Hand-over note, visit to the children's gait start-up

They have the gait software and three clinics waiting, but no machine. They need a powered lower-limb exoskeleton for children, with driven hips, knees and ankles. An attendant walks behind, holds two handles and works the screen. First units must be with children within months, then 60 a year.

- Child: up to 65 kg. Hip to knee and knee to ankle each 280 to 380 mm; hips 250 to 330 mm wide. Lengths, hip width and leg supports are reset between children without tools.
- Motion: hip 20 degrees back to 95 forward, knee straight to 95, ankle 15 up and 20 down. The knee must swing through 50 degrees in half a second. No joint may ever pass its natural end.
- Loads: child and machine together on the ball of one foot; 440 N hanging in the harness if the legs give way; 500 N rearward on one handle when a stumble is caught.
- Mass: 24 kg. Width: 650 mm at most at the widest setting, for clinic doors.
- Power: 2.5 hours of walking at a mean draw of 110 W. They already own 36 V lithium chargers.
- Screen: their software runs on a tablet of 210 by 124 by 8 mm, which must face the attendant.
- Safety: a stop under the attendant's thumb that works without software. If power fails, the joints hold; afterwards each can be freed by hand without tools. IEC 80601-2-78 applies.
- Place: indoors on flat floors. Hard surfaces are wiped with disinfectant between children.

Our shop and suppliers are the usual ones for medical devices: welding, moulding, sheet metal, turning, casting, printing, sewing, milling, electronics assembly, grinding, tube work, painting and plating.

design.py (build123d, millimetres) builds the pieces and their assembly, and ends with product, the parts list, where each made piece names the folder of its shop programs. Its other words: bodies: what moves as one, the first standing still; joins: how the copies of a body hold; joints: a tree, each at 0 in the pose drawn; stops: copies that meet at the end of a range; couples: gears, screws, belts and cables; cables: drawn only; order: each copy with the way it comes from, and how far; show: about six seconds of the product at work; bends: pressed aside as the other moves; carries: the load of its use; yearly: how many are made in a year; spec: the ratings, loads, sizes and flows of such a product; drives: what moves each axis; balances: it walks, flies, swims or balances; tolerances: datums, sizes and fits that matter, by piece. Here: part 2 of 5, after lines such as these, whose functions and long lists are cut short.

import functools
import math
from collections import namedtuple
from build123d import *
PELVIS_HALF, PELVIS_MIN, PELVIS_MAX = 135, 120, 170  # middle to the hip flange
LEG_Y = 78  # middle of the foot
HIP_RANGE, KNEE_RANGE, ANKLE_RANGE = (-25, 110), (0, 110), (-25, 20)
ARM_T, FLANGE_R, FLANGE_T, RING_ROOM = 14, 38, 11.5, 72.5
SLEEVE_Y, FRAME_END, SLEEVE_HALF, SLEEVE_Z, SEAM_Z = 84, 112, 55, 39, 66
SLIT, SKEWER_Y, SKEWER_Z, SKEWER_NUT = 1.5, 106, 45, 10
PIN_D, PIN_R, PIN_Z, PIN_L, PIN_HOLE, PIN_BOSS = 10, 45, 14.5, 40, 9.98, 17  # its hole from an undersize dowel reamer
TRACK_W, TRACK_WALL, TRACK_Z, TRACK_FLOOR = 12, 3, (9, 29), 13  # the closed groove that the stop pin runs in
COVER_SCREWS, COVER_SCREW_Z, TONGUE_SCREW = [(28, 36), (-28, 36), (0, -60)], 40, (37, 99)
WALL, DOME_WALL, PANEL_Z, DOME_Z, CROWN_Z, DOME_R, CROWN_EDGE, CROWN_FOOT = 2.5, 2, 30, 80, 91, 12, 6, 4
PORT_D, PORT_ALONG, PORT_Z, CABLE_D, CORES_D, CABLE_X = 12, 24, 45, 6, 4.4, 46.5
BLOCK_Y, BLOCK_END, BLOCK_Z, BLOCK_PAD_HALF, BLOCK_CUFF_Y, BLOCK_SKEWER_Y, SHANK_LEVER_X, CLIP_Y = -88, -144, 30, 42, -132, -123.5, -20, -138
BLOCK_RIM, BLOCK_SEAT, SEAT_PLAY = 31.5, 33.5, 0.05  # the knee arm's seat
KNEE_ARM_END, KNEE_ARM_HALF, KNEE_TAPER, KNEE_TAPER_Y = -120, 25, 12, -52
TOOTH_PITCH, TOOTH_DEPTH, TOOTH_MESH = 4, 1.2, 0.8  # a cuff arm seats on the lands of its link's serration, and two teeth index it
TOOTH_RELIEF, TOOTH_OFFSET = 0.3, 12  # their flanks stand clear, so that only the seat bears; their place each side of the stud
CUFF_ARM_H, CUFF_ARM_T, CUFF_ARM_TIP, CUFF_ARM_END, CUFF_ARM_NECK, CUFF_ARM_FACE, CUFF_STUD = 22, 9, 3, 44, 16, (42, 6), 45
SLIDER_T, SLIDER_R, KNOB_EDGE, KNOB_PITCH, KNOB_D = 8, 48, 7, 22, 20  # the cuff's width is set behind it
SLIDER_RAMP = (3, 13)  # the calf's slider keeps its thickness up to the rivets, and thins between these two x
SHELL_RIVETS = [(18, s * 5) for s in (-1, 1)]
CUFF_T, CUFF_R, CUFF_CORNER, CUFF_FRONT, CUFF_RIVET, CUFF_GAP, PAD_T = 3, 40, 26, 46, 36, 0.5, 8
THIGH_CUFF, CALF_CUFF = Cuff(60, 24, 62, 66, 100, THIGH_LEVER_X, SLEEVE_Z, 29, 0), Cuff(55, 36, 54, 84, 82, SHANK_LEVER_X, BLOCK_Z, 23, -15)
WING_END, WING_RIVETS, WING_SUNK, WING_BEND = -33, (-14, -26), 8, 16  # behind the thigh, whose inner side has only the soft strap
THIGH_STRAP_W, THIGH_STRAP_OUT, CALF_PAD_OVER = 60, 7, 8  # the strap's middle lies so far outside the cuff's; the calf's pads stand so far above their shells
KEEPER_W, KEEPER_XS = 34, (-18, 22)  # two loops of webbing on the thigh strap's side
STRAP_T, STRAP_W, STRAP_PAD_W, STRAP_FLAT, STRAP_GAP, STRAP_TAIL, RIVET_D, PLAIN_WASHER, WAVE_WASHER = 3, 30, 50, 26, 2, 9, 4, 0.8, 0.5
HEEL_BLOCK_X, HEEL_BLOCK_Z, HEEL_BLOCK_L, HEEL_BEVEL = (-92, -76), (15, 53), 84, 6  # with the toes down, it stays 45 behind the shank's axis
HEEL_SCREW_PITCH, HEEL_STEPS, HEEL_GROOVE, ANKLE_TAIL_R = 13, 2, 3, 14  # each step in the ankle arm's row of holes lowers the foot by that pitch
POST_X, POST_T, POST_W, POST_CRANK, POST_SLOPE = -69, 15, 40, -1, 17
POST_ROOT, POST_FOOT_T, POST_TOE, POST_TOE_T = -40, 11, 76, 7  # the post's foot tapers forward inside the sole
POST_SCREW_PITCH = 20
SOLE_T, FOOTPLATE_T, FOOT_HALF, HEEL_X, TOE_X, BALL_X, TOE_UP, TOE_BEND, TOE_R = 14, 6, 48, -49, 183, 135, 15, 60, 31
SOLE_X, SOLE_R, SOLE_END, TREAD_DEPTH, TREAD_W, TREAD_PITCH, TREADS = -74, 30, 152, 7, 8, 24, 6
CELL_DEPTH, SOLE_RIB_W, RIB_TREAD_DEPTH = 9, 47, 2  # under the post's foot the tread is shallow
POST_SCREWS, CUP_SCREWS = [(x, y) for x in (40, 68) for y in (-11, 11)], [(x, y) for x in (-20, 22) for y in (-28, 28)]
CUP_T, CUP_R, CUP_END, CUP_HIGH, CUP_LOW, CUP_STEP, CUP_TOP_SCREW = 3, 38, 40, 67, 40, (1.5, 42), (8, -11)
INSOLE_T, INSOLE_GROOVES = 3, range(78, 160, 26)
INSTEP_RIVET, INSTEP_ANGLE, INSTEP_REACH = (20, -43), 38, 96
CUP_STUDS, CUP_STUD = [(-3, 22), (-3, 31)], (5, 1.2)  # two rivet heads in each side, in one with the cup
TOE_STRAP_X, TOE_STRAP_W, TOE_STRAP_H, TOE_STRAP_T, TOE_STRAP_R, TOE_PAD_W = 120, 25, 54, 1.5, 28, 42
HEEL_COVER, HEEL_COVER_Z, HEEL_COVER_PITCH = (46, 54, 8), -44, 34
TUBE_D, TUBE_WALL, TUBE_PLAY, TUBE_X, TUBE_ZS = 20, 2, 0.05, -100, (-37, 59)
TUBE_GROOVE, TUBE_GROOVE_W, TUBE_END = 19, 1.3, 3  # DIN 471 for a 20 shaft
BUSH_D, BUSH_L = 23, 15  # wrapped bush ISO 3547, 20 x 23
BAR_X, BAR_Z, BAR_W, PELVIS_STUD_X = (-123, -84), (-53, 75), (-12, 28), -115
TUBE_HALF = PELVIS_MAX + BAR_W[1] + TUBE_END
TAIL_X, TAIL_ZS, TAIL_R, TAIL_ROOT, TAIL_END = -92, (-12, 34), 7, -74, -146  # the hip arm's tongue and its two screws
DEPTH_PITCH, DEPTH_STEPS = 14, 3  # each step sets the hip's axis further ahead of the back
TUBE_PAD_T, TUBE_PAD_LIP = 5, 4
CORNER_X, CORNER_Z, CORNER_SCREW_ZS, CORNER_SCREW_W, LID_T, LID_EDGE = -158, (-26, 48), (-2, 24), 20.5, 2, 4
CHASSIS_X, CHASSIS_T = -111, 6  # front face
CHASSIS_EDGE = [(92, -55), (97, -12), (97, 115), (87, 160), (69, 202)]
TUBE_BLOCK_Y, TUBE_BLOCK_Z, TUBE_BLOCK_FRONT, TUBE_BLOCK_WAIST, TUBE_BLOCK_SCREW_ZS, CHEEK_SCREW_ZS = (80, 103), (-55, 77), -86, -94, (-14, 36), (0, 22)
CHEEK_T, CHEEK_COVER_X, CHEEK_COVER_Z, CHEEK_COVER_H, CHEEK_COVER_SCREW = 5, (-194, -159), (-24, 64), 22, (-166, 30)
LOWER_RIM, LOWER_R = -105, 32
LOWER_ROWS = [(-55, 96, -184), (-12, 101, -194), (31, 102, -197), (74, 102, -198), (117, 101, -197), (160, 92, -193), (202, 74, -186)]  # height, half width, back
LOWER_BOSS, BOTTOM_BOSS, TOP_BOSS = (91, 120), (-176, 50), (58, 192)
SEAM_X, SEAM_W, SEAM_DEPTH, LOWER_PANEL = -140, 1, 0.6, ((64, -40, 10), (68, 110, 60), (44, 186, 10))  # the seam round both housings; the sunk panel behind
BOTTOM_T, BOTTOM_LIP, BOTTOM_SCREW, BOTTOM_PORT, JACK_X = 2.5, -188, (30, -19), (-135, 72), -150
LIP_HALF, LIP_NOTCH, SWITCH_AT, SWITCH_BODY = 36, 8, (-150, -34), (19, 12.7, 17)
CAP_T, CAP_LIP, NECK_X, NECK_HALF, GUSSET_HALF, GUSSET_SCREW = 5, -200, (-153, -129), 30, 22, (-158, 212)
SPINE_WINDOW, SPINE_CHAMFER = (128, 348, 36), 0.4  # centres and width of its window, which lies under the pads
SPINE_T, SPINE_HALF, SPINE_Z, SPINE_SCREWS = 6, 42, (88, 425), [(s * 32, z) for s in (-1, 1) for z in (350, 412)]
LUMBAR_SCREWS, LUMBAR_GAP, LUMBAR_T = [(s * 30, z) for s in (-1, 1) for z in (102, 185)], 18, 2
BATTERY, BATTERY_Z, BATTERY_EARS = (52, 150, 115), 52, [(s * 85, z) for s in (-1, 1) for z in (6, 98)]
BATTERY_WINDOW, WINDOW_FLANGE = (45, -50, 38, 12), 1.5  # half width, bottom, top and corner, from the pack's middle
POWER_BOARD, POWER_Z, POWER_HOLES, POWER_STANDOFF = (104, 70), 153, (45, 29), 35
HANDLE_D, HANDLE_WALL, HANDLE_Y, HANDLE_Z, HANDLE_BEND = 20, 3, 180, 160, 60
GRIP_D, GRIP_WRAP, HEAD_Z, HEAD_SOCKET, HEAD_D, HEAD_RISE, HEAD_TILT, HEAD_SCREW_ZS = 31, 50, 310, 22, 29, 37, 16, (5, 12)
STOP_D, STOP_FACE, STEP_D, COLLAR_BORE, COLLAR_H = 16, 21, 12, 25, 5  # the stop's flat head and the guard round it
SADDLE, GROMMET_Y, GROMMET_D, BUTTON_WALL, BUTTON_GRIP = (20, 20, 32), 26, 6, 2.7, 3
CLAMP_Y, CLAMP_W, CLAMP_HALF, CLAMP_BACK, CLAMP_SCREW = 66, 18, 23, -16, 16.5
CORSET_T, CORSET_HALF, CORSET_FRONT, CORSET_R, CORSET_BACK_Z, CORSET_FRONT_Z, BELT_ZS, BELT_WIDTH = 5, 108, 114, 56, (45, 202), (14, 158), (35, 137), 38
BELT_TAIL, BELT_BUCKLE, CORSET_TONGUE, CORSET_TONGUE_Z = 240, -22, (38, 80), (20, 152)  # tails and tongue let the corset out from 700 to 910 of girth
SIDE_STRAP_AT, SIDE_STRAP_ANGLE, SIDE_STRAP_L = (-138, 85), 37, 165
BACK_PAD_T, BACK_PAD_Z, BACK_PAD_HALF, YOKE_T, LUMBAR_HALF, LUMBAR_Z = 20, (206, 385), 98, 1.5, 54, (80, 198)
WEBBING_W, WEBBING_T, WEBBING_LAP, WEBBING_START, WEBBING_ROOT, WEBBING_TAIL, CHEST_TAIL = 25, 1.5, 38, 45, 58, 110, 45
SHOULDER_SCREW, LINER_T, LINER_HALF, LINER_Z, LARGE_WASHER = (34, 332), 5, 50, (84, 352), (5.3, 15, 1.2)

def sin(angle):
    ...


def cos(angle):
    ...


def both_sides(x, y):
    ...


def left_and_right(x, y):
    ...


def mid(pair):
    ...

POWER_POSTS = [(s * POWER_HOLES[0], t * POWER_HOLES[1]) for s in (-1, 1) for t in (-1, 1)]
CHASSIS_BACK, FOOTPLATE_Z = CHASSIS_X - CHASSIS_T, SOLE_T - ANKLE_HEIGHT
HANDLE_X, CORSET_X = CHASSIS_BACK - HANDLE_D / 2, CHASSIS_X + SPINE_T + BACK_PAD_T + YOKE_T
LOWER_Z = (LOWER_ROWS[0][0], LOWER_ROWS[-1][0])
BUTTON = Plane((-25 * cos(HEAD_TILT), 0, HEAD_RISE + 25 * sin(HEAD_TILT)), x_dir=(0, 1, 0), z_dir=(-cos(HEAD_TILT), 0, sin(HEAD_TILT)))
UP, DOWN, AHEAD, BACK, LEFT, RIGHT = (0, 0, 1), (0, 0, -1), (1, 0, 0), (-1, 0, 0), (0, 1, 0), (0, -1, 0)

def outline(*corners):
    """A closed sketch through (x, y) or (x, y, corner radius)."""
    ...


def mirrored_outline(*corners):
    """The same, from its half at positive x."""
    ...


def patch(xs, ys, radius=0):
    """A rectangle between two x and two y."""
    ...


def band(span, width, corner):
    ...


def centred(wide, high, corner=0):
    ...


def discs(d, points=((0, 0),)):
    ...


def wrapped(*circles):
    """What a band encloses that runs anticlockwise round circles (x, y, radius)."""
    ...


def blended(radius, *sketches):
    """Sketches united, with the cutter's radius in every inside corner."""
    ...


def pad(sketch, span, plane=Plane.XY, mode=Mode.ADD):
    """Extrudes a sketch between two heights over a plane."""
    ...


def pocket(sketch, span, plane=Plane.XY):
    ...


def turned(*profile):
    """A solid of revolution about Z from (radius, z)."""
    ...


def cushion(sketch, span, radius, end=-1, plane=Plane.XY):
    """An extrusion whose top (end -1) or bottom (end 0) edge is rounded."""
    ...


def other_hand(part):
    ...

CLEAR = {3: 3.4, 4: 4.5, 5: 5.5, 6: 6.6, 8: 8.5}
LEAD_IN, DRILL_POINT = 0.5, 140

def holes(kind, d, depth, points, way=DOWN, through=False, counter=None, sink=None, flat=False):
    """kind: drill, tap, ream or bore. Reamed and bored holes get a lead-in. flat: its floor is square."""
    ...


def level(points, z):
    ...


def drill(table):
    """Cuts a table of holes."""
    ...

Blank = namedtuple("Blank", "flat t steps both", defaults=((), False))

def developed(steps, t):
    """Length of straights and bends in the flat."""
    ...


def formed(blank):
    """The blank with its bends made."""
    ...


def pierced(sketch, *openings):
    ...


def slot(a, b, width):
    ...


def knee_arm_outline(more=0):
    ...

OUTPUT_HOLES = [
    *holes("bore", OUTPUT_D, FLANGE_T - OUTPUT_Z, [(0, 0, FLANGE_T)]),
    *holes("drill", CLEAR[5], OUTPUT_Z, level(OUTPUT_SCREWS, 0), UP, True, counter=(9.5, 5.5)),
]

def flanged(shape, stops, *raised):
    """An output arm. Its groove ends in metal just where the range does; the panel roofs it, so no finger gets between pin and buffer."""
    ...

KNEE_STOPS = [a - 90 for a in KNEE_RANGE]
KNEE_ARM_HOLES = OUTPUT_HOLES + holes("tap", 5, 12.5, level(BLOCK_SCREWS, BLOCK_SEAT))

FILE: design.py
@functools.cache
def make_knee_arm_right():
    """Steps out from the knee's flange to the shank block; one end of its groove stops the knee at straight."""
    shape, rim = knee_arm_outline(), PIN_R + TRACK_W / 2 + TRACK_WALL
    with BuildPart() as arm:
        add(flanged(shape, KNEE_STOPS, pierced(shape, patch((-50, 50), (-PIN_R, 50)))))
        pad(pierced(shape, patch((-50, 50), (BLOCK_Y, 50))), (TRACK_Z[1], BLOCK_SEAT))
        pocket(patch((-22, 22), (BLOCK_Y + 5, -rim - 3), 6.5), (10, TRACK_Z[1]))  # lightening
        pocket(patch((-9, 9), (KNEE_ARM_END + 5, BLOCK_Y - 3), 6.5), (18, BLOCK_SEAT))
        run = KNEE_TAPER_Y - KNEE_ARM_END
        pocket(outline((KNEE_TAPER_Y, 0), (KNEE_ARM_END, run * math.tan(math.radians(KNEE_TAPER))), (KNEE_ARM_END, 0)), (-50, 50), Plane.YZ)
        drill(KNEE_ARM_HOLES)
    return arm.part


def make_knee_arm_left():
    return other_hand(make_knee_arm_right())


HIP_STOPS = [a + 90 for a in HIP_RANGE]
TAIL_SCREWS, TAIL_EDGES = [(TAIL_X, z) for z in TAIL_ZS], (TAIL_ZS[0] - TAIL_R, TAIL_ZS[1] + TAIL_R)
DEPTH_HOLES = [(x - k * DEPTH_PITCH, z) for x, z in TAIL_SCREWS for k in range(DEPTH_STEPS + 1)]
HIP_ARM_HOLES = OUTPUT_HOLES + holes("tap", 6, ARM_T, level(DEPTH_HOLES, ARM_T), through=True)
SLIDE_HOLES = [
    *holes("drill", CLEAR[6], BAR_W[1] - ARM_T, level(TAIL_SCREWS, BAR_W[1]), through=True, counter=(11, 6.5)),
    *[h for d, z in zip((BUSH_D, TUBE_D), TUBE_ZS) for h in holes("bore", d, BAR_W[1] - BAR_W[0], [(TUBE_X, z, BAR_W[0])], UP, through=True)],
    *holes("tap", 5, 32, [(PELVIS_STUD_X, BAR_Z[1], mid(BAR_W))], RIGHT, counter=(CLEAR[5], BAR_Z[1] - TUBE_ZS[1])),
    *holes("tap", 4, 12, [(BAR_X[0], z, CORNER_SCREW_W) for z in CORNER_SCREW_ZS], AHEAD),
]


def tail_channel(xs, play):
    return patch(xs, (TAIL_EDGES[0] - play, TAIL_EDGES[1] + play))


@functools.cache
def make_hip_arm_right():
    """Reaches forward from the pelvic slide to the hip's flange. Its tongue has a row of holes for the depth of the pelvis; drawn at the least."""
    reach = wrapped((0, 0, FLANGE_R), *[(TAIL_ROOT, z, TAIL_R) for z in reversed(TAIL_ZS)])
    with BuildPart() as arm:
        add(flanged(blended(6.5, reach, patch((TAIL_END, TAIL_ROOT + TAIL_R), TAIL_EDGES, TAIL_R)), HIP_STOPS))
        for xs in ((TAIL_END + TAIL_R, TAIL_X - 7), (TAIL_X + 7, -PIN_R - TRACK_W)):
            pocket(patch(xs, (TAIL_ZS[0] + 8, TAIL_ZS[1] - 8), 6.5), (0, ARM_T))  # lightening
        drill(HIP_ARM_HOLES)
    return arm.part


def make_hip_arm_left():
    return other_hand(make_hip_arm_right())


@functools.cache
def make_pelvic_slide_right():
    """Runs in bushes on the lower pelvic tube and clamps the upper one; the hip arm's tongue lies in a channel of its inner face."""
    with BuildPart() as block:
        pad(patch(BAR_X, BAR_Z, 8), BAR_W)
        pocket(tail_channel(BAR_X, SEAT_PLAY), (BAR_W[0], ARM_T))
        drill(SLIDE_HOLES)
        pocket(patch((BAR_X[0], TUBE_X), (TUBE_ZS[1] - SLIT / 2, TUBE_ZS[1] + SLIT / 2)), BAR_W)
    return block.part


def make_pelvic_slide_left():
    return other_hand(make_pelvic_slide_right())


ANKLE_STOPS = [-90 - a for a in reversed(ANKLE_RANGE)]
HEEL_ROW = [(mid(HEEL_BLOCK_X), mid(HEEL_BLOCK_Z) + k * HEEL_SCREW_PITCH) for k in range(-1 - HEEL_STEPS, 2)]
HEEL_SCREWS = HEEL_ROW[HEEL_STEPS:]
ANKLE_ARM_HOLES = [
    *OUTPUT_HOLES,
    *holes("drill", CLEAR[6], ARM_T - HEEL_GROOVE, level(HEEL_ROW, ARM_T), through=True, counter=(11, 6.5)),
    *holes("drill", 8, ARM_T, level(COVER_SCREWS[1:2], ARM_T), through=True),  # lets a driver through to the cover's rear screw
]


@functools.cache
def make_ankle_arm_right():
    """Reaches from the ankle's flange back to the heel block, which is set for height in its groove; drawn at the highest."""
    with BuildPart() as arm:
        add(flanged(wrapped((0, 0, FLANGE_R), (*HEEL_ROW[-1], ANKLE_TAIL_R), (*HEEL_ROW[0], ANKLE_TAIL_R)), ANKLE_STOPS))
        pocket(patch((HEEL_BLOCK_X[0] - SEAT_PLAY, HEEL_BLOCK_X[1] + SEAT_PLAY), (-FLANGE_R, 2 * FLANGE_R)), (0, HEEL_GROOVE))
        pocket(outline((-69, -13, 6.5), (-41, -20, 6.5), (-41, 39, 6.5), (-69, 47, 6.5)), (4, ARM_T))  # lightening
        drill(ANKLE_ARM_HOLES)
    return arm.part


def make_ankle_arm_left():
    return other_hand(make_ankle_arm_right())


# ================================================================ cuffs
CUFF_RIVETS = [*SHELL_RIVETS, (CUFF_RIVET, 0)]
TOOTH_FOOT = TOOTH_DEPTH - TOOTH_RELIEF  # half a tooth's width at the seat


def cuff_arm_face(cuff):
    """From the cuff's middle to its arm's seat."""
    return cuff.half + cuff.reach


def cuff_arm_teeth(cuff):
    return [cuff.lever + s * TOOTH_OFFSET for s in (-1, 1)]


def cuff_stud_hole(cuff):
    return holes("tap", 5, CUFF_STUD + cuff.seat - SEAM_Z + 2, [(cuff.lever, cuff_arm_face(cuff), 0)], RIGHT)


def cuff_rivet_holes(cuff, side):
    """side: 1 in the arm, -1 in the slider. The strap's rivet goes through the metal too, and so its pull spares the shell."""
    return holes("drill", RIVET_D + 0.2, CUFF_ARM_TIP, [(x, side * (cuff.half + CUFF_ARM_TIP), z) for x, z in CUFF_RIVETS], (0, -side, 0), True)


def knob_ys(cuff):
    return [cuff.bar + KNOB_EDGE + k * KNOB_PITCH for k in (0, 1)]


def cuff_knob_holes(cuff):
    return holes("tap", 5, CUFF_ARM_T + 2, [(-cuff.rear - CUFF_ARM_T, y, 0) for y in knob_ys(cuff)], AHEAD, True)


def slider_slot(cuff):
    """Centres of the slot's ends, which stop the slider on its two screws."""
    play = (CLEAR[5] - 5) / 2
    return knob_ys(cuff)[0] + play, knob_ys(cuff)[1] + cuff.wider - play


def shell_room(cuff):
    return outline((-cuff.rear, -cuff.half, CUFF_R), (CUFF_FRONT, -cuff.half), (CUFF_FRONT, cuff.half), (-cuff.rear, cuff.half, CUFF_R))


CUFF_ARM_SPAN = (-CUFF_ARM_H / 2, CUFF_ARM_H / 2)


def cuff_arm(cuff):
    """Reaches from the link to the back of the shell, and takes the drive's torque to the leg. X is forward, Y outward."""
    half, back, face, (long, thick) = cuff.half, -cuff.rear - CUFF_ARM_T, cuff_arm_face(cuff), CUFF_ARM_FACE
    tip, root, neck = half + CUFF_ARM_TIP, half + CUFF_ARM_T, (cuff.lever - CUFF_ARM_NECK / 2, cuff.lever + CUFF_ARM_NECK / 2)
    hook = outline((back, cuff.bar, 1), (CUFF_ARM_END, cuff.bar), (CUFF_ARM_END, tip, 1), (neck[1], tip), (neck[1], root), (back, root, CUFF_R))
    with BuildPart() as arm:
        pad(blended(6.5, hook, patch(neck, (half, face)), patch((cuff.lever - long / 2, cuff.lever + long / 2), (face - thick, face))), CUFF_ARM_SPAN)
        pocket(shell_room(cuff), CUFF_ARM_SPAN)
        for x in cuff_arm_teeth(cuff):
            pad(Pos(x, face) * mirrored_outline((TOOTH_FOOT, 0), (TOOTH_FOOT - TOOTH_MESH, TOOTH_MESH)), CUFF_ARM_SPAN)
        drill(cuff_stud_hole(cuff) + cuff_rivet_holes(cuff, 1) + cuff_knob_holes(cuff))
    return arm.part


def make_thigh_cuff_arm():
    return cuff_arm(THIGH_CUFF)


def make_calf_cuff_arm():
    return cuff_arm(CALF_CUFF)


def slider_leg(cuff):
    """The corners of a slider's slotted leg, which lies behind the arm."""
    bar, end = -cuff.rear - CUFF_ARM_T, slider_slot(cuff)[1] + KNOB_EDGE + 1
    return (bar, cuff.bar - 7, 4.5), (bar, end, 1), (bar - SLIDER_T, end, 4)


def slot_slider(cuff):
    first, last = slider_slot(cuff)
    pocket(slot((first, 0), (last, 0), CLEAR[5]), (-cuff.rear - CUFF_ARM_T - SLIDER_T, -cuff.rear - CUFF_ARM_T), Plane.YZ)


WING_BACK, WING_SEAT = -THIGH_CUFF.rear - CUFF_ARM_T - SLIDER_T, -THIGH_CUFF.rear - STRAP_T
WING_HOLES = holes("drill", RIVET_D + 0.2, WING_SEAT - WING_BACK, [(WING_BACK, y, 0) for y in WING_RIVETS], AHEAD, True, counter=(9.5, WING_SUNK))


def make_thigh_cuff_slider():
    """Carries the wing behind the thigh and the strap's end. Nothing hard reaches between the thighs: at the narrowest pelvis the open wings pass 26 apart."""
    leg = slider_leg(THIGH_CUFF)
    with BuildPart() as slider:
        pad(outline((WING_BACK, WING_END, 2), (WING_SEAT, WING_END, 1), (WING_SEAT, leg[0][1]), *leg), CUFF_ARM_SPAN)
        slot_slider(THIGH_CUFF)
        drill(WING_HOLES)
    return slider.part


def make_calf_cuff_slider():
    """Carries the inner half of the shell. Only its riveted tip is thin, so that nothing stands further out between the calves than the strap does."""
    leg, root, tip = slider_leg(CALF_CUFF), CALF_CUFF.half + SLIDER_T, CALF_CUFF.half + CUFF_ARM_TIP
    side = (leg[-1][0], -root, SLIDER_R), (SLIDER_RAMP[0], -root, 6.5), (SLIDER_RAMP[1], -tip, 4.5), (CUFF_ARM_END, -tip, 1)
    with BuildPart() as slider:
        pad(outline(*side, (CUFF_ARM_END, leg[0][1]), *leg), CUFF_ARM_SPAN)
        pocket(shell_room(CALF_CUFF), CUFF_ARM_SPAN)
        slot_slider(CALF_CUFF)
        drill(cuff_rivet_holes(CALF_CUFF, -1))
    return slider.part


def half_shell(cuff, t, radius, start, over=0):
    """The steps and the outline of a half shell or its pad, from its back round one side."""
    steps = (cuff.half - CUFF_R - start, (90, radius), cuff.rear - CUFF_R + CUFF_FRONT)
    end, half = developed(steps, t), (cuff.height + over) / 2
    return steps, outline((0, -half), (end, -half, CUFF_CORNER), (end, half, CUFF_CORNER), (0, half))


def cuff_blank(cuff):
    """Half of a U that opens forward, with the rivet holes of its arm and its strap; either way up, it serves both sides."""
    steps, shape = half_shell(cuff, CUFF_T, CUFF_R - CUFF_T, CUFF_GAP)
    rivets = [(developed(steps, CUFF_T) - CUFF_FRONT + x, z) for x, z in CUFF_RIVETS]
    return Blank(pierced(shape, discs(RIVET_D + 0.2, rivets)), CUFF_T, steps)


def make_thigh_cuff():
    return formed(cuff_blank(THIGH_CUFF))


def make_calf_cuff():
    return formed(cuff_blank(CALF_CUFF))


def thigh_pad_blank():
    steps, shape = half_shell(THIGH_CUFF, PAD_T, CUFF_R - CUFF_T - PAD_T, CUFF_GAP)
    return Blank(shape, PAD_T, steps)


def make_thigh_pad():
    return formed(thigh_pad_blank())


def wing_outline():
    half = THIGH_CUFF.height / 2
    return outline((CUFF_GAP, -half), (-WING_END, -half, 12), (-WING_END, half, 12), (CUFF_GAP, half))


def thigh_wing_blank():
    return Blank(pierced(wing_outline(), discs(RIVET_D + 0.2, [(-y, 0) for y in WING_RIVETS])), CUFF_T)


def make_thigh_wing():
    return formed(thigh_wing_blank())


def wing_pad_blank():
    return Blank(wing_outline(), PAD_T)


def make_wing_pad():
    return formed(wing_pad_blank())


def calf_centre_pad_blank():
    half = CALF_CUFF.half - CUFF_R - 2
    return Blank(band((-half, half), CALF_CUFF.height + CALF_PAD_OVER, 4), PAD_T)


def make_calf_centre_pad():
    return formed(calf_centre_pad_blank())


def calf_side_pad_blank():
    steps, shape = half_shell(CALF_CUFF, PAD_T + 2, CUFF_R - CUFF_T - PAD_T - 2, CALF_CUFF.half - CUFF_R - 1, CALF_PAD_OVER)
    return Blank(shape, PAD_T + 2, steps)


def make_calf_side_pad():
    return formed(calf_side_pad_blank())


# A strap closes the front of a shell. half: to the inside of its ends; reach: from the buckle back to the rivets; tail: of its toothed strip, past the middle.
Strap = namedtuple("Strap", "half reach tail flat width pad riveted", defaults=(STRAP_FLAT, STRAP_W, STRAP_PAD_W, True))
THIGH_STRAP, CALF_STRAP = (Strap(cuff.half + CUFF_ARM_TIP - out, cuff.front - CUFF_RIVET, 64) for cuff, out in ((THIGH_CUFF, THIGH_STRAP_OUT), (CALF_CUFF, 0)))
INSTEP_STRAP = Strap(FOOT_HALF, INSTEP_REACH, 75, pad=42)
CORSET_BELT = Strap(CORSET_HALF, CORSET_R + 30, BELT_TAIL, CORSET_HALF - CORSET_R, BELT_WIDTH, BELT_WIDTH, False)


def strap_front(strap):
    """Round one corner, and on under buckle and strip as a padded tongue."""
    radius = strap.half - strap.flat
    return (90, radius), 2 * strap.flat, *[(60, radius - STRAP_T), 3] * strap.riveted


def strap_blank(strap):
    steps = (strap.reach + STRAP_TAIL - STRAP_T - strap.half + strap.flat, *strap_front(strap))
    neck, end = steps[0] - 3, developed(steps, STRAP_T)
    edge = [(0, strap.width / 2, 6), (neck - 10, strap.width / 2), (neck, strap.pad / 2), (end, strap.pad / 2, 2)]
    edge = edge if strap.pad > strap.width else [edge[0], edge[-1]]
    shape = outline(*[(c[0], -c[1], *c[2:]) for c in edge], *reversed(edge))
    return Blank(pierced(shape, discs(RIVET_D + 0.2, [(STRAP_TAIL, 0)])) if strap.riveted else shape, STRAP_T, steps)


THIGH_STRAP_START = WING_RIVETS[0] + STRAP_TAIL


def thigh_strap_blank():
    """Begins behind the wing, in line with both its rivets, and is the cuff's inner side."""
    front = strap_front(THIGH_STRAP)
    steps = (THIGH_STRAP_START - WING_END, (90, WING_BEND), THIGH_CUFF.rear + THIGH_CUFF.front - STRAP_T - WING_BEND - front[0][1], *front)
    rivets = discs(RIVET_D + 0.2, [(THIGH_STRAP_START - y, 0) for y in WING_RIVETS])
    return Blank(pierced(band((0, developed(steps, STRAP_T)), THIGH_STRAP_W, 2), rivets), STRAP_T, steps)


def make_thigh_strap():
    return formed(thigh_strap_blank())


def strap_keeper_blank():
    return Blank(centred(KEEPER_W, THIGH_STRAP_W, 1), WEBBING_T)


def make_strap_keeper():
    return formed(strap_keeper_blank())


def calf_strap_blank():
    return strap_blank(CALF_STRAP)


def make_calf_strap():
    return formed(calf_strap_blank())


# ================================================================ foot
FOOT_W, FOOT_TOP, POST_SEAT = LEG_Y - PELVIS_HALF, FOOTPLATE_Z + FOOTPLATE_T, HEEL_BLOCK_X[0] + HEEL_GROOVE
HEEL_BLOCK_HOLES = [
    *holes("tap", 6, 13.5, [(mid(HEEL_BLOCK_X), k * HEEL_SCREW_PITCH, HEEL_GROOVE) for k in (-1, 0, 1)]),
    *holes("tap", 6, HEEL_BLOCK_X[1] - POST_SEAT, [(POST_SEAT, s * POST_SCREW_PITCH / 2, FOOT_W) for s in (-1, 1)], AHEAD, True),
    *holes("drill", CLEAR[4], HEEL_BLOCK_X[1] - POST_SEAT, [(HEEL_BLOCK_X[1], 0, FOOT_W)], BACK, True, sink=9),
]


def make_heel_block():
    """Crosses behind the heel; the post stands in its groove. Y is up, Z outward."""
    half, front = (HEEL_BLOCK_Z[1] - HEEL_BLOCK_Z[0]) / 2, HEEL_BLOCK_X[1]
    with BuildPart() as block:
        pad(outline((-half, HEEL_GROOVE), (-half, -HEEL_BLOCK_L, 6), (half, -HEEL_BLOCK_L, 6), (half, HEEL_GROOVE)), HEEL_BLOCK_X, Plane.YZ)
        for s in (-1, 1):
            pocket(outline((front, s * half), (front - HEEL_BEVEL, s * half), (front, s * (half - HEEL_BEVEL))), (-HEEL_BLOCK_L, HEEL_GROOVE))
        pocket(patch((-half, half), (FOOT_W - POST_W / 2 - 0.1, FOOT_W + POST_W / 2 + 0.1)), (HEEL_BLOCK_X[0], POST_SEAT), Plane.YZ)
        drill(HEEL_BLOCK_HOLES)
    return block.part


POST_BOLT_ZS = [mid(HEEL_BLOCK_Z) + s * POST_SCREW_PITCH / 2 for s in (-1, 1)]
HEEL_COVER_ZS = [HEEL_COVER_Z + s * HEEL_COVER_PITCH / 2 for s in (-1, 1)]
HEEL_POST_HOLES = [
    *holes("tap", 5, POST_FOOT_T, level(POST_SCREWS, FOOTPLATE_Z), through=True),
    *holes("tap", 3, POST_T, [(POST_X, 0, z) for z in HEEL_COVER_ZS], AHEAD, True),
    *holes("tap", 3, 7.5, [(POST_X + POST_T, y, z) for y, z in both_sides(*CUP_TOP_SCREW)], BACK),
    *holes("drill", CLEAR[6], POST_T, [(POST_SEAT - POST_T, 0, z) for z in POST_BOLT_ZS], AHEAD, True),
    *holes("tap", 4, POST_T, [(POST_SEAT - POST_T, 0, mid(HEEL_BLOCK_Z))], AHEAD, True),
]


def make_heel_post():
    """An angle whose foot backs the footplate to the arch, cranked back from the tendon. It ends with the heel block, and so passes under the calf cuff at the shortest shank."""
    bottom, face, top = FOOTPLATE_Z - POST_FOOT_T, POST_X + POST_T, HEEL_BLOCK_Z[1]
    rise, drop = (face - POST_SEAT) * math.tan(math.radians(POST_SLOPE)), POST_T * (1 - sin(POST_SLOPE)) / cos(POST_SLOPE)
    front = [(face, FOOTPLATE_Z, 6.5), (face, POST_CRANK, 8), (POST_SEAT, POST_CRANK + rise, 6.5), (POST_SEAT, top, 1)]
    back = [(POST_SEAT - POST_T, top, 3), (POST_SEAT - POST_T, POST_CRANK + rise - drop, 16), (POST_X, POST_CRANK - drop, 6.5), (POST_X, bottom, 10)]
    foot = [(POST_ROOT, bottom), (POST_TOE, FOOTPLATE_Z - POST_TOE_T), (POST_TOE, FOOTPLATE_Z)]
    with BuildPart() as post:
        pad(outline(*foot, *front, *back), (-POST_W / 2, POST_W / 2), Plane.XZ)
        drill(HEEL_POST_HOLES)
    return post.part


def foot_outline(start, end, heel):
    """From start to end, with that radius at the heel; x runs from the ankle."""
    toe = min(TOE_R, end - BALL_X - 11)
    return outline((start, -FOOT_HALF, heel), (end, -FOOT_HALF, toe), (end, FOOT_HALF, toe), (start, FOOT_HALF, heel))


def toe_steps(start, t, radius):
    return BALL_X - start, (TOE_UP, radius), TOE_X - BALL_X - developed([(TOE_UP, TOE_BEND)], FOOTPLATE_T)


FOOTPLATE_HOLES = [
    *holes("drill", CLEAR[5], FOOTPLATE_T, [(x - HEEL_X, y, FOOTPLATE_T) for x, y in POST_SCREWS], through=True, sink=11.3),
    *holes("tap", 4, FOOTPLATE_T, [(x - HEEL_X, y, FOOTPLATE_T) for x, y in CUP_SCREWS], through=True),
]


def footplate_blank():
    windows = [slot((start, y), (end, y), 18) for start, end in ((96, 120), (162, 166)) for y in (-16, 16)]  # lightening
    return Blank(Pos(-HEEL_X, 0) * pierced(foot_outline(HEEL_X, TOE_X, CUP_R), *windows), FOOTPLATE_T, toe_steps(HEEL_X, FOOTPLATE_T, TOE_BEND))


def make_footplate():
    with BuildPart() as plate:
        add(formed(footplate_blank()))
        drill(FOOTPLATE_HOLES)
    return plate.part


def insole_blank():
    start = CUP_END + 1
    steps = toe_steps(start, INSOLE_T, TOE_BEND - INSOLE_T)
    end, grooves = developed(steps, INSOLE_T), [slot(*left_and_right(x - start, FOOT_HALF - 13), 3) for x in INSOLE_GROOVES]  # cut through
    return Blank(pierced(outline((0, -FOOT_HALF, 2), (end, -FOOT_HALF, TOE_R), (end, FOOT_HALF, TOE_R), (0, FOOT_HALF, 2)), *grooves), INSOLE_T, steps)


def make_insole():
    return formed(insole_blank())


TREAD_XS = [TREAD_PITCH * (k + 0.5) for k in range(TREADS)]
CLEAT_CELLS = [(x + 8, x + TREAD_PITCH - 8) for x in TREAD_XS[:4]]  # cored out over the cleats
SOLE_CELLS = [(xs, (s * 25, s * 41)) for xs in ((-44, -24), (-20, 0), *CLEAT_CELLS[:-1]) for s in (-1, 1)]
SOLE_CELLS += [(CLEAT_CELLS[-1], (y - 12, y + 12)) for y in (-28, 0, 28)]


def make_sole():
    """Cleated rubber that goes under and round the heel post, with room for the toe strap."""
    heel, toe, half, floor = POST_X - 0.5, POST_TOE + 0.5, POST_W / 2 + 0.5, SOLE_T - POST_FOOT_T
    with BuildPart() as sole:
        pad(foot_outline(SOLE_X, SOLE_END, SOLE_R), (0, SOLE_T))
        chamfer(sole.faces().sort_by(Axis.Z)[0].edges(), 2)
        for x in TREAD_XS:
            pocket(outline((x - TREAD_W / 2 - 1, 0), (x + TREAD_W / 2 + 1, 0), (x + TREAD_W / 2 - 1, TREAD_DEPTH), (x - TREAD_W / 2 + 1, TREAD_DEPTH)),
                   (-FOOT_HALF, FOOT_HALF), Plane.XZ)
        pad(band((0, POST_TOE), SOLE_RIB_W, 0), (RIB_TREAD_DEPTH, SOLE_T))
        for xs, ys in SOLE_CELLS:
            pocket(patch(xs, ys, 3), (SOLE_T - CELL_DEPTH, SOLE_T))
        pocket(outline((heel, SOLE_T), (heel, floor), (POST_ROOT, floor), (toe, SOLE_T - POST_TOE_T), (toe, SOLE_T)), (-half, half), Plane.XZ)
        pocket(band((TOE_STRAP_X - TOE_STRAP_W / 2 - 0.5, TOE_STRAP_X + TOE_STRAP_W / 2 + 0.5), 2 * FOOT_HALF, 0), (SOLE_T - TOE_STRAP_T, SOLE_T))
    return sole.part


def make_heel_cup():
    """Z runs from the top of the footplate."""
    shape = lambda inset, end: outline((HEEL_X + inset, inset - FOOT_HALF, CUP_R - inset), (end, inset - FOOT_HALF), (end, FOOT_HALF - inset),
                                       (HEEL_X + inset, FOOT_HALF - inset, CUP_R - inset))
    with BuildPart() as cup:
        pad(shape(0, CUP_END), (0, CUP_HIGH))
        pocket(shape(CUP_T, CUP_END), (CUP_STEP[1], CUP_HIGH))
        pocket(outline((HEEL_X + CUP_T + CUP_STEP[0], CUP_T - FOOT_HALF, CUP_R), (CUP_END, CUP_T - FOOT_HALF), (CUP_END, FOOT_HALF - CUP_T),
                       (HEEL_X + CUP_T + CUP_STEP[0], FOOT_HALF - CUP_T, CUP_R)), (CUP_T, CUP_STEP[1]))
        pad(outline((HEEL_X, 0), (CUP_END, 0), (CUP_END, CUP_LOW, 14), (0, CUP_LOW, 25), (-26, CUP_HIGH, 25), (HEEL_X, CUP_HIGH)), (-FOOT_HALF, FOOT_HALF),
            Plane.XZ, Mode.INTERSECT)
        pocket(discs(RIVET_D + 0.2, [(INSTEP_RIVET[0], INSTEP_RIVET[1] - FOOT_TOP)]), (-FOOT_HALF, FOOT_HALF), Plane.XZ)
        drill(holes("drill", CLEAR[4], CUP_T, level(CUP_SCREWS, CUP_T), through=True, sink=9))
        add([Plane((x, s * FOOT_HALF, z), z_dir=(0, s, 0)) * cushion(discs(CUP_STUD[0]), (0, CUP_STUD[1]), 1) for x, z in CUP_STUDS for s in (-1, 1)])
        tops = both_sides(CUP_TOP_SCREW[0], CUP_TOP_SCREW[1] - FOOT_TOP)
        pad(slot(*tops, 9), (POST_X + POST_T, HEEL_X + 1), Plane.YZ)
        drill(holes("drill", CLEAR[3], HEEL_X + CUP_T - POST_X - POST_T, [(HEEL_X + CUP_T, y, z) for y, z in tops], BACK, True, sink=6.8))
    return cup.part


def make_heel_cover():
    """Guards the back of the heel post. Z points rearward."""
    wide, high, thick = HEEL_COVER
    screws = [(0, s * HEEL_COVER_PITCH / 2) for s in (-1, 1)]
    with BuildPart() as cover:
        add(cushion(band((-wide / 2, wide / 2), high, 7), (0, thick), 4))
        pocket(band((3 - wide / 2, wide / 2 - 3), high - 6, 4), (0, thick - 3))
        pad(discs(10, screws), (0, thick - 2))
        drill(holes("drill", CLEAR[3], thick, level(screws, thick), through=True, counter=(6.4, thick - 4)))
    return cover.part


def instep_strap_blank():
    return strap_blank(INSTEP_STRAP)


def make_instep_strap():
    return formed(instep_strap_blank())


def toe_strap_blank():
    """Passes under the footplate and through a ladder lock; both ends meet under the toe pad."""
    low, high = 2, TOE_STRAP_R
    steps = (FOOT_HALF + 1 - low, (90, low), TOE_STRAP_H - 2 * TOE_STRAP_T - low - high, (90, high), FOOT_HALF + 1 - high - STRAP_GAP)
    end = developed(steps, TOE_STRAP_T)
    return Blank(band((-end, end), TOE_STRAP_W, 3), TOE_STRAP_T, steps, True)


def make_toe_strap():
    return formed(toe_strap_blank())


def toe_pad_blank():
    """Closes the toe strap by hook and loop."""
    steps = (FOOT_HALF + 1 - TOE_STRAP_R, (45, TOE_STRAP_R + TOE_STRAP_T), 8)
    end = developed(steps, STRAP_T)
    return Blank(band((-end, end), TOE_PAD_W, 6), STRAP_T, steps, True)


def make_toe_pad():
    return formed(toe_pad_blank())


# ================================================================ back frame
TUBE_BLOCK_SCREWS = [p for z in TUBE_BLOCK_SCREW_ZS for p in both_sides(mid(TUBE_BLOCK_Y), z)]
POWER_STANDOFFS = [(y, POWER_Z + z) for y, z in POWER_POSTS]
CLAMP_SCREWS = [p for s in (-1, 1) for p in both_sides(CLAMP_Y, HANDLE_Z + s * CLAMP_SCREW)]
CHASSIS_HOLES = [
    *holes("tap", 6, CHASSIS_T, level(TUBE_BLOCK_SCREWS, CHASSIS_T), through=True),
    *holes("tap", 5, CHASSIS_T, level(LUMBAR_SCREWS, CHASSIS_T), through=True),
    *holes("tap", 4, CHASSIS_T, level(BATTERY_EARS, CHASSIS_T), through=True),
    *holes("tap", 3, CHASSIS_T, level(POWER_STANDOFFS, CHASSIS_T), through=True),
    *holes("drill", 4, CHASSIS_T, level(both_sides(*LOWER_BOSS) + both_sides(*TOP_BOSS), CHASSIS_T), through=True),
    *holes("drill", CLEAR[4], CHASSIS_T, level(both_sides(*BOTTOM_SCREW), CHASSIS_T), through=True),
]


def battery_window(inset=0):
    half, bottom, top, corner = BATTERY_WINDOW
    return patch((inset - half, half - inset), (bottom + inset, top - inset), corner - inset)


def back_chassis_blank():
    window = Pos(0, BATTERY_Z) * battery_window()
    return Blank(pierced(mirrored_outline(*[(*c, 3) for c in CHASSIS_EDGE]), window, discs(CLEAR[6], [(0, HANDLE_Z), *CLAMP_SCREWS])), CHASSIS_T)


def make_back_chassis():
    """Closes the lower housing and carries all of the back. X is across, Y up"""
    with BuildPart() as chassis:
        add(formed(back_chassis_blank()))
        drill(CHASSIS_HOLES)
    return chassis.part


SPINE_HOLES = holes("tap", 5, SPINE_T, level(both_sides(*SHOULDER_SCREW), SPINE_T), through=True)


def spine_plate_blank():
    low, high, wide = SPINE_WINDOW
    window = slot((0, low), (0, high), wide)
    return Blank(pierced(patch((-SPINE_HALF, SPINE_HALF), SPINE_Z, 6), window, discs(CLEAR[5], SPINE_SCREWS + LUMBAR_SCREWS)), SPINE_T)


def make_spine_plate():
    with BuildPart() as spine:
        add(formed(spine_plate_blank()))
        rims = [wire for face in spine.faces().filter_by(Plane.XY) for wire in (face.outer_wire(), face.inner_wires().sort_by(SortBy.LENGTH)[-1])]
        chamfer([edge for wire in rims for edge in wire.edges()], SPINE_CHAMFER)
        drill(SPINE_HOLES)
    return spine.part


def lumbar_plate_blank():
    return Blank(pierced(patch((-LUMBAR_HALF, LUMBAR_HALF), LUMBAR_Z, 14), discs(CLEAR[5], LUMBAR_SCREWS)), LUMBAR_T)


def make_lumbar_plate():
    """Backs the corset"""
    return formed(lumbar_plate_blank())


TUBE_BLOCK_W = TUBE_BLOCK_Y[1] - TUBE_BLOCK_Y[0]

TUBE_BLOCK_HOLES = [
    *holes("bore", TUBE_D, TUBE_BLOCK_W, [(TUBE_X, z, TUBE_BLOCK_W / 2) for z in TUBE_ZS], through=True),
    *holes("tap", 5, 14, [(TUBE_X, z, TUBE_BLOCK_W / 2) for z in CHEEK_SCREW_ZS]),
    *holes("drill", CLEAR[6], TUBE_BLOCK_FRONT - CHASSIS_X, [(TUBE_BLOCK_FRONT, z, 0) for z in TUBE_BLOCK_SCREW_ZS], BACK, True, counter=(11, 11)),
    *holes("tap", 5, 9, [(TUBE_X, TUBE_BLOCK_Z[1], 0)], RIGHT, True),
    *holes("tap", 5, 9, [(TUBE_X, TUBE_BLOCK_Z[0], 0)], LEFT, True),
]


def make_tube_block():
    """Holds both pelvic tubes to the chassis. Y is up, Z outward"""
    span = (-TUBE_BLOCK_W / 2, TUBE_BLOCK_W / 2)
    with BuildPart() as block:
        pad(outline((CHASSIS_X, TUBE_BLOCK_Z[0]), (TUBE_BLOCK_FRONT, TUBE_BLOCK_Z[0], 8), (TUBE_BLOCK_FRONT, TUBE_BLOCK_Z[1], 8), (CHASSIS_X, TUBE_BLOCK_Z[1])), span)
        pocket(patch((TUBE_BLOCK_WAIST, 0), (TUBE_ZS[0] + 11, TUBE_ZS[1] - 11), 6.5), span)
        drill(TUBE_BLOCK_HOLES)
    return block.part


def make_pelvic_tube():
    r, bore, groove, c = (TUBE_D - TUBE_PLAY) / 2, TUBE_D / 2 - TUBE_WALL, TUBE_HALF - TUBE_END, LEAD_IN
    half = [(r, groove), (TUBE_GROOVE / 2, groove), (TUBE_GROOVE / 2, groove + TUBE_GROOVE_W), (r, groove + TUBE_GROOVE_W), (r, TUBE_HALF - c),
            (r - c, TUBE_HALF), (bore + c, TUBE_HALF), (bore, TUBE_HALF - c)]
    with BuildPart() as tube:
        add(turned(*half, *[(x, -z) for x, z in reversed(half)]))
    return tube.part


def tube_pad_blank():
    """Goes half round the lower tube, behind the seat"""
    steps = (TUBE_PAD_LIP, (180, TUBE_D / 2), TUBE_PAD_LIP)
    return Blank(band((0, developed(steps, TUBE_PAD_T)), 2 * TUBE_BLOCK_Y[0] - 2, 2), TUBE_PAD_T, steps)


def make_tube_pad():
    return formed(tube_pad_blank())


CHEEK_COVER_SCREWS = [(CHEEK_COVER_SCREW[0], mid(CHEEK_COVER_Z) + s * CHEEK_COVER_SCREW[1]) for s in (-1, 1)]
CHEEK_HOLES = holes("tap", 3, CHEEK_T, level(CHEEK_COVER_SCREWS, CHEEK_T), through=True) + holes("tap", 4, CHEEK_T, level([SIDE_STRAP_AT], CHEEK_T),
    through=True)


def pelvic_cheek_blank():
    shape = outline((TUBE_BLOCK_FRONT, TUBE_BLOCK_Z[0], 8), (TUBE_BLOCK_FRONT, 82, 12), (-150, 104, 16), (-197, 56, 30), (-197, -20, 30), (-165, -38, 20),
                    (-124, -38, 8), (-116, TUBE_BLOCK_Z[0], 6))
    window = patch((CORNER_X + 4, BAR_X[0] + 2), (CORNER_Z[0] + 4, CORNER_Z[1] - 4), 8)  # behind the corner block
    hollow = slot(*[(mid(CHEEK_COVER_X), mid(CHEEK_COVER_Z) + s * 14) for s in (-1, 1)], 24)  # under the cover
    bores = discs(TUBE_D + 0.6, [(TUBE_X, z) for z in TUBE_ZS]), discs(CLEAR[5], [(TUBE_X, z) for z in CHEEK_SCREW_ZS])
    return Blank(pierced(shape, window, hollow, *bores), CHEEK_T)


def make_pelvic_cheek():
    """Guards the housing's side and ends the pelvic slide's inward travel."""
    with BuildPart() as cheek:
        add(formed(pelvic_cheek_blank()))
        drill(CHEEK_HOLES)
    return cheek.part


def make_cheek_cover():
    (rear, front), (low, high) = CHEEK_COVER_X, CHEEK_COVER_Z
    shape = lambda inset: outline((rear + inset, low + inset, 22 - inset), (front - inset, low + inset, 6 - inset), (front - inset, high - inset, 6 - inset),
                                  (rear + inset, high - inset, 22 - inset))
    with BuildPart() as cover:
        add(cushion(shape(0), (0, CHEEK_COVER_H), 5))
        add(cushion(shape(WALL), (0, CHEEK_COVER_H - WALL), 5 - WALL), mode=Mode.SUBTRACT)
        pad(discs(10, CHEEK_COVER_SCREWS), (0, CHEEK_COVER_H - 1))
        drill(holes("drill", CLEAR[3], CHEEK_COVER_H, level(CHEEK_COVER_SCREWS, CHEEK_COVER_H), through=True, counter=(6.4, CHEEK_COVER_H - 5)))
    return cover.part


CORNER_FLOOR, LID_Z = 6, BAR_W[1] - LID_T
LID_SCREWS = [(BAR_X[0] - LID_EDGE, z) for z in (CORNER_Z[0] + LID_EDGE, CORNER_Z[1] - LID_EDGE)]
CORNER_HOLES = [
    *holes("drill", CLEAR[4], BAR_X[0] - CORNER_X, [(CORNER_X, z, CORNER_SCREW_W) for z in CORNER_SCREW_ZS], AHEAD, True,
           counter=(8, BAR_X[0] - CORNER_X - CORNER_FLOOR)),
    *holes("tap", 3, 6, level(LID_SCREWS, LID_Z)),
]


def make_corner_block():
    """A hollow block behind each pelvic slide, which guards the hip arm's tongue. Y is up, Z outward."""
    with BuildPart() as block:
        pad(patch((CORNER_X, BAR_X[0]), CORNER_Z, 2), (BAR_W[0], LID_Z))
        pocket(patch((CORNER_X + 3, BAR_X[0] - CORNER_FLOOR), (CORNER_Z[0] + 3, CORNER_Z[1] - 3), 6.5), (BAR_W[0], LID_Z))
        pocket(tail_channel((mid((CORNER_X, BAR_X[0])), BAR_X[0]), 1), (BAR_W[0], ARM_T + 1))
        drill(CORNER_HOLES)
    return block.part


def corner_lid_blank():
    return Blank(pierced(patch((CORNER_X, BAR_X[0]), CORNER_Z, 2), discs(CLEAR[3], LID_SCREWS)), LID_T)


def make_corner_lid():
    return formed(corner_lid_blank())


# ================================================================ handles
def handle_path(half=True, start=0, top=HEAD_Z + HEAD_SOCKET):
    """The bar's centre line at positive x, from an angle in its bend up to top. X is across, Y up."""
    centre = Vector(HANDLE_Y - HANDLE_BEND, HANDLE_Z + HANDLE_BEND)
    with BuildLine() as path:
        if half:
            Line((0, HANDLE_Z), (centre.X, HANDLE_Z))
        CenterArc(centre, HANDLE_BEND, start - 90, 90 - start)
        Line((HANDLE_Y, centre.Y), (HANDLE_Y, top))
    return path.wires()[0]


def hose(path, bore, d):
    with BuildPart() as body:
        sweep(Plane(path @ 0, z_dir=path % 0) * pierced(discs(d), discs(bore)), path)
    return body.part


HANDLE_HOLES = [
    *holes("drill", 6.2, HANDLE_D, [(0, HANDLE_Z, HANDLE_D / 2)], through=True),  # midway between the clamps, where the bar bends least
    *holes("drill", GROMMET_D, HANDLE_D / 2, level(both_sides(GROMMET_Y, HANDLE_Z + HANDLE_D / 2), 0), RIGHT, True),  # for the buttons' wires
    *holes("drill", 2.4, HANDLE_D / 2, [(y, HEAD_Z + z, HANDLE_D / 2) for y in (-HANDLE_Y, HANDLE_Y) for z in HEAD_SCREW_ZS], through=True),
]


def make_handle_bar():
    with BuildPart() as bar:
        add(hose(handle_path(), HANDLE_D - 2 * HANDLE_WALL, HANDLE_D))
        mirror(about=Plane.YZ)
        drill(HANDLE_HOLES)
    return bar.part


SADDLE_BACK = -HANDLE_D / 2 - 10
SADDLE_HOLES = holes("tap", 6, 11, [(SADDLE_BACK, 0, 0)], AHEAD, True)


def make_handle_saddle():
    """Its bolt goes through the bar's middle, and keeps the bar from turning. Z lies along the bar"""
    with BuildPart() as saddle:
        pad(patch((SADDLE_BACK, HANDLE_D / 2 - 0.3), (-SADDLE[2] / 2, SADDLE[2] / 2), 2), (-SADDLE[1] / 2, SADDLE[1] / 2))
        pocket(slot((0, 0), (HANDLE_D, 0), HANDLE_D), (-SADDLE[1] / 2, SADDLE[1] / 2))
        drill(SADDLE_HOLES)
    return saddle.part


CLAMP_FACE = HANDLE_D / 2 - 0.3
CLAMP_HOLES = holes("tap", 6, 15.5, [(CLAMP_FACE, s * CLAMP_SCREW, 0) for s in (-1, 1)], BACK)


def make_handle_clamp():
    """Squeezes the bar against the chassis where it bends most, with no hole in it. Z lies along the bar"""
    corners = [(CLAMP_FACE, CLAMP_HALF, 1), (CLAMP_BACK, CLAMP_HALF, 6)]
    with BuildPart() as clamp:
        pad(outline(*corners, *[(x, -y, r) for x, y, r in reversed(corners)]), (-CLAMP_W / 2, CLAMP_W / 2))
        pocket(slot((0, 0), (HANDLE_D, 0), HANDLE_D), (-CLAMP_W / 2, CLAMP_W / 2))
        drill(CLAMP_HOLES)
    return clamp.part


HEAD_SCREW_X = HEAD_D / 2 - 1.8


def handle_head(button, hooded):
    """Caps the bar; its button faces the attendant's thumb, inside a collar or under half of one."""
    with BuildPart() as head:
        pad(discs(HEAD_D), (0, HEAD_RISE - 6))
        add(cushion(discs(HEAD_D + 1), (-50, COLLAR_H), 10, end=0, plane=BUTTON))
        fillet(head.faces().sort_by(Axis(BUTTON.origin, BUTTON.z_dir))[-1].edges(), 1)
        pocket(discs(COLLAR_BORE), (0, COLLAR_H), BUTTON)
        if hooded:
            pocket(patch((-HEAD_D, HEAD_D), (0, HEAD_D)), (0, COLLAR_H), BUTTON)
        pocket(discs(HANDLE_D + 0.4), (0, HEAD_SOCKET))
        pocket(discs(12), (0, HEAD_RISE))
        pocket(discs(STOP_D + 3), (-36, -BUTTON_WALL), BUTTON)
        pocket(discs(button + 0.3), (-BUTTON_WALL, 0), BUTTON)  # push button of 12 or 16 mm, IEC 60947-5-1
        drill(holes("drill", 3.2, HEAD_D / 2, [(HEAD_D / 2, 0, z) for z in HEAD_SCREW_ZS], BACK, True, counter=(6.2, HEAD_D / 2 - HEAD_SCREW_X)))
    return head.part


def make_handle_head():
    return handle_head(STEP_D, True)


def make_stop_head():
    return handle_head(STOP_D, False)


# ================================================================ back housings
def lower_section(half, back, inset=0):
    return outline((LOWER_RIM, inset - half), (LOWER_RIM, half - inset), (back + inset, half - inset, LOWER_R - inset),
                   (back + inset, inset - half, LOWER_R - inset))


def lower_room(half, back):
    """The room in the lower housing, open toward the chassis."""
    return Pos(5, 0) * lower_section(half, back - 5, WALL)


def make_lower_housing():
    """The crowned shell over battery and power board. It draws off rearward."""
    with BuildPart() as bosses:
        for s in (-1, 1):
            pad(slot((s * LOWER_BOSS[0], LOWER_BOSS[1]), (s * 110, LOWER_BOSS[1]), 9), (CHASSIS_BACK - 14, CHASSIS_BACK), Plane.YZ)
            pad(slot((BOTTOM_BOSS[0], s * BOTTOM_BOSS[1]), (-200, s * BOTTOM_BOSS[1]), 9), (LOWER_Z[0] - 1, LOWER_Z[0] + 14))
    with BuildPart() as room:
        loft([Plane.XY.offset(z + (z == LOWER_Z[1]) - (z == LOWER_Z[0])) * lower_room(half, back) for z, half, back in LOWER_ROWS])
        add(bosses.part, mode=Mode.SUBTRACT)
    with BuildPart() as marks:
        pad(centred(300, 600), (SEAM_X - SEAM_W / 2, SEAM_X + SEAM_W / 2), Plane.YZ)
        pad(mirrored_outline(*LOWER_PANEL), (2 * CAP_LIP, SEAM_X - LOWER_R), Plane.YZ)
        loft([Plane.XY.offset(z) * lower_section(half, back, SEAM_DEPTH) for z, half, back in LOWER_ROWS], mode=Mode.SUBTRACT)
    with BuildPart() as housing:
        loft([Plane.XY.offset(z) * lower_section(half, back) for z, half, back in LOWER_ROWS])
        add(marks.part, mode=Mode.SUBTRACT)
        add(room.part, mode=Mode.SUBTRACT)
        pocket(patch((CHASSIS_X - 0.5, 0), (LOWER_Z[0] - 1, TUBE_BLOCK_Z[1] + 1)), (-120, 120), Plane.XZ)
        pocket(slot((HANDLE_X, HANDLE_Z), (0, HANDLE_Z), HANDLE_D + 1.5), (-120, 120), Plane.XZ)
        pocket(band((LOWER_Z[0] - LIP_NOTCH, LOWER_Z[0] + LIP_NOTCH), 2 * LIP_HALF + 4, 3), (-BOTTOM_BOSS[0], -CAP_LIP), Plane.ZY)  # clears the floor's lip and lets air in
        pocket(discs(2.8, both_sides(*LOWER_BOSS)), (CHASSIS_BACK - 12, CHASSIS_BACK), Plane.YZ)
        pocket(discs(2.8, left_and_right(*BOTTOM_BOSS)), (LOWER_Z[0], LOWER_Z[0] + 12))
    return housing.part


BOTTOM_FRONT = CHASSIS_BACK - 2 * BOTTOM_T  # where the flat part begins
BOTTOM_FLANGE = BOTTOM_SCREW[1] + 8 - LOWER_Z[0] - BOTTOM_T
BOTTOM_STEPS = (BOTTOM_FLANGE, (90, BOTTOM_T), BOTTOM_FRONT - BOTTOM_LIP, (35, BOTTOM_T), 12)
BOTTOM_HOLES = [
    *holes("drill", 5.4, BOTTOM_T, [(8, y, 0) for y, z in both_sides(*BOTTOM_SCREW)], UP, True),  # self-clinching nuts M4
    *holes("tap", 8, BOTTOM_T, [(BOTTOM_FLANGE + 2 * BOTTOM_T, 0, CHASSIS_BACK - JACK_X)], BACK, True),  # M8 x 1 for the charging socket
]


def bottom_plate_blank():
    start, end = developed(BOTTOM_STEPS[:2], BOTTOM_T), developed(BOTTOM_STEPS, BOTTOM_T)
    at = lambda point: left_and_right(start + BOTTOM_FRONT - point[0], point[1])
    half, lip = LOWER_ROWS[0][1] + 1, start + BOTTOM_STEPS[2]
    edge = [(0, 86, 4), (start + 1, 86), (start + 1, half, 2), (lip - 8, half, 30), (lip - 2, 56), (lip - 2, LIP_HALF), (end, LIP_HALF, 4)]
    switch = Pos(*at(SWITCH_AT)[0]) * centred(SWITCH_BODY[1] + 0.3, SWITCH_BODY[0] + 0.3)
    return Blank(pierced(outline(*[(c[0], -c[1], *c[2:]) for c in edge], *reversed(edge)), switch, discs(PORT_D, at(BOTTOM_PORT)), discs(4, at(BOTTOM_BOSS))),
                 BOTTOM_T, BOTTOM_STEPS)


def make_bottom_plate():
    """Floor of the lower housing, with the leg cables' ports, the main switch, the charging socket and a lip that guards the shell."""
    with BuildPart() as plate:
        add(formed(bottom_plate_blank()))
        drill(BOTTOM_HOLES)
    return plate.part
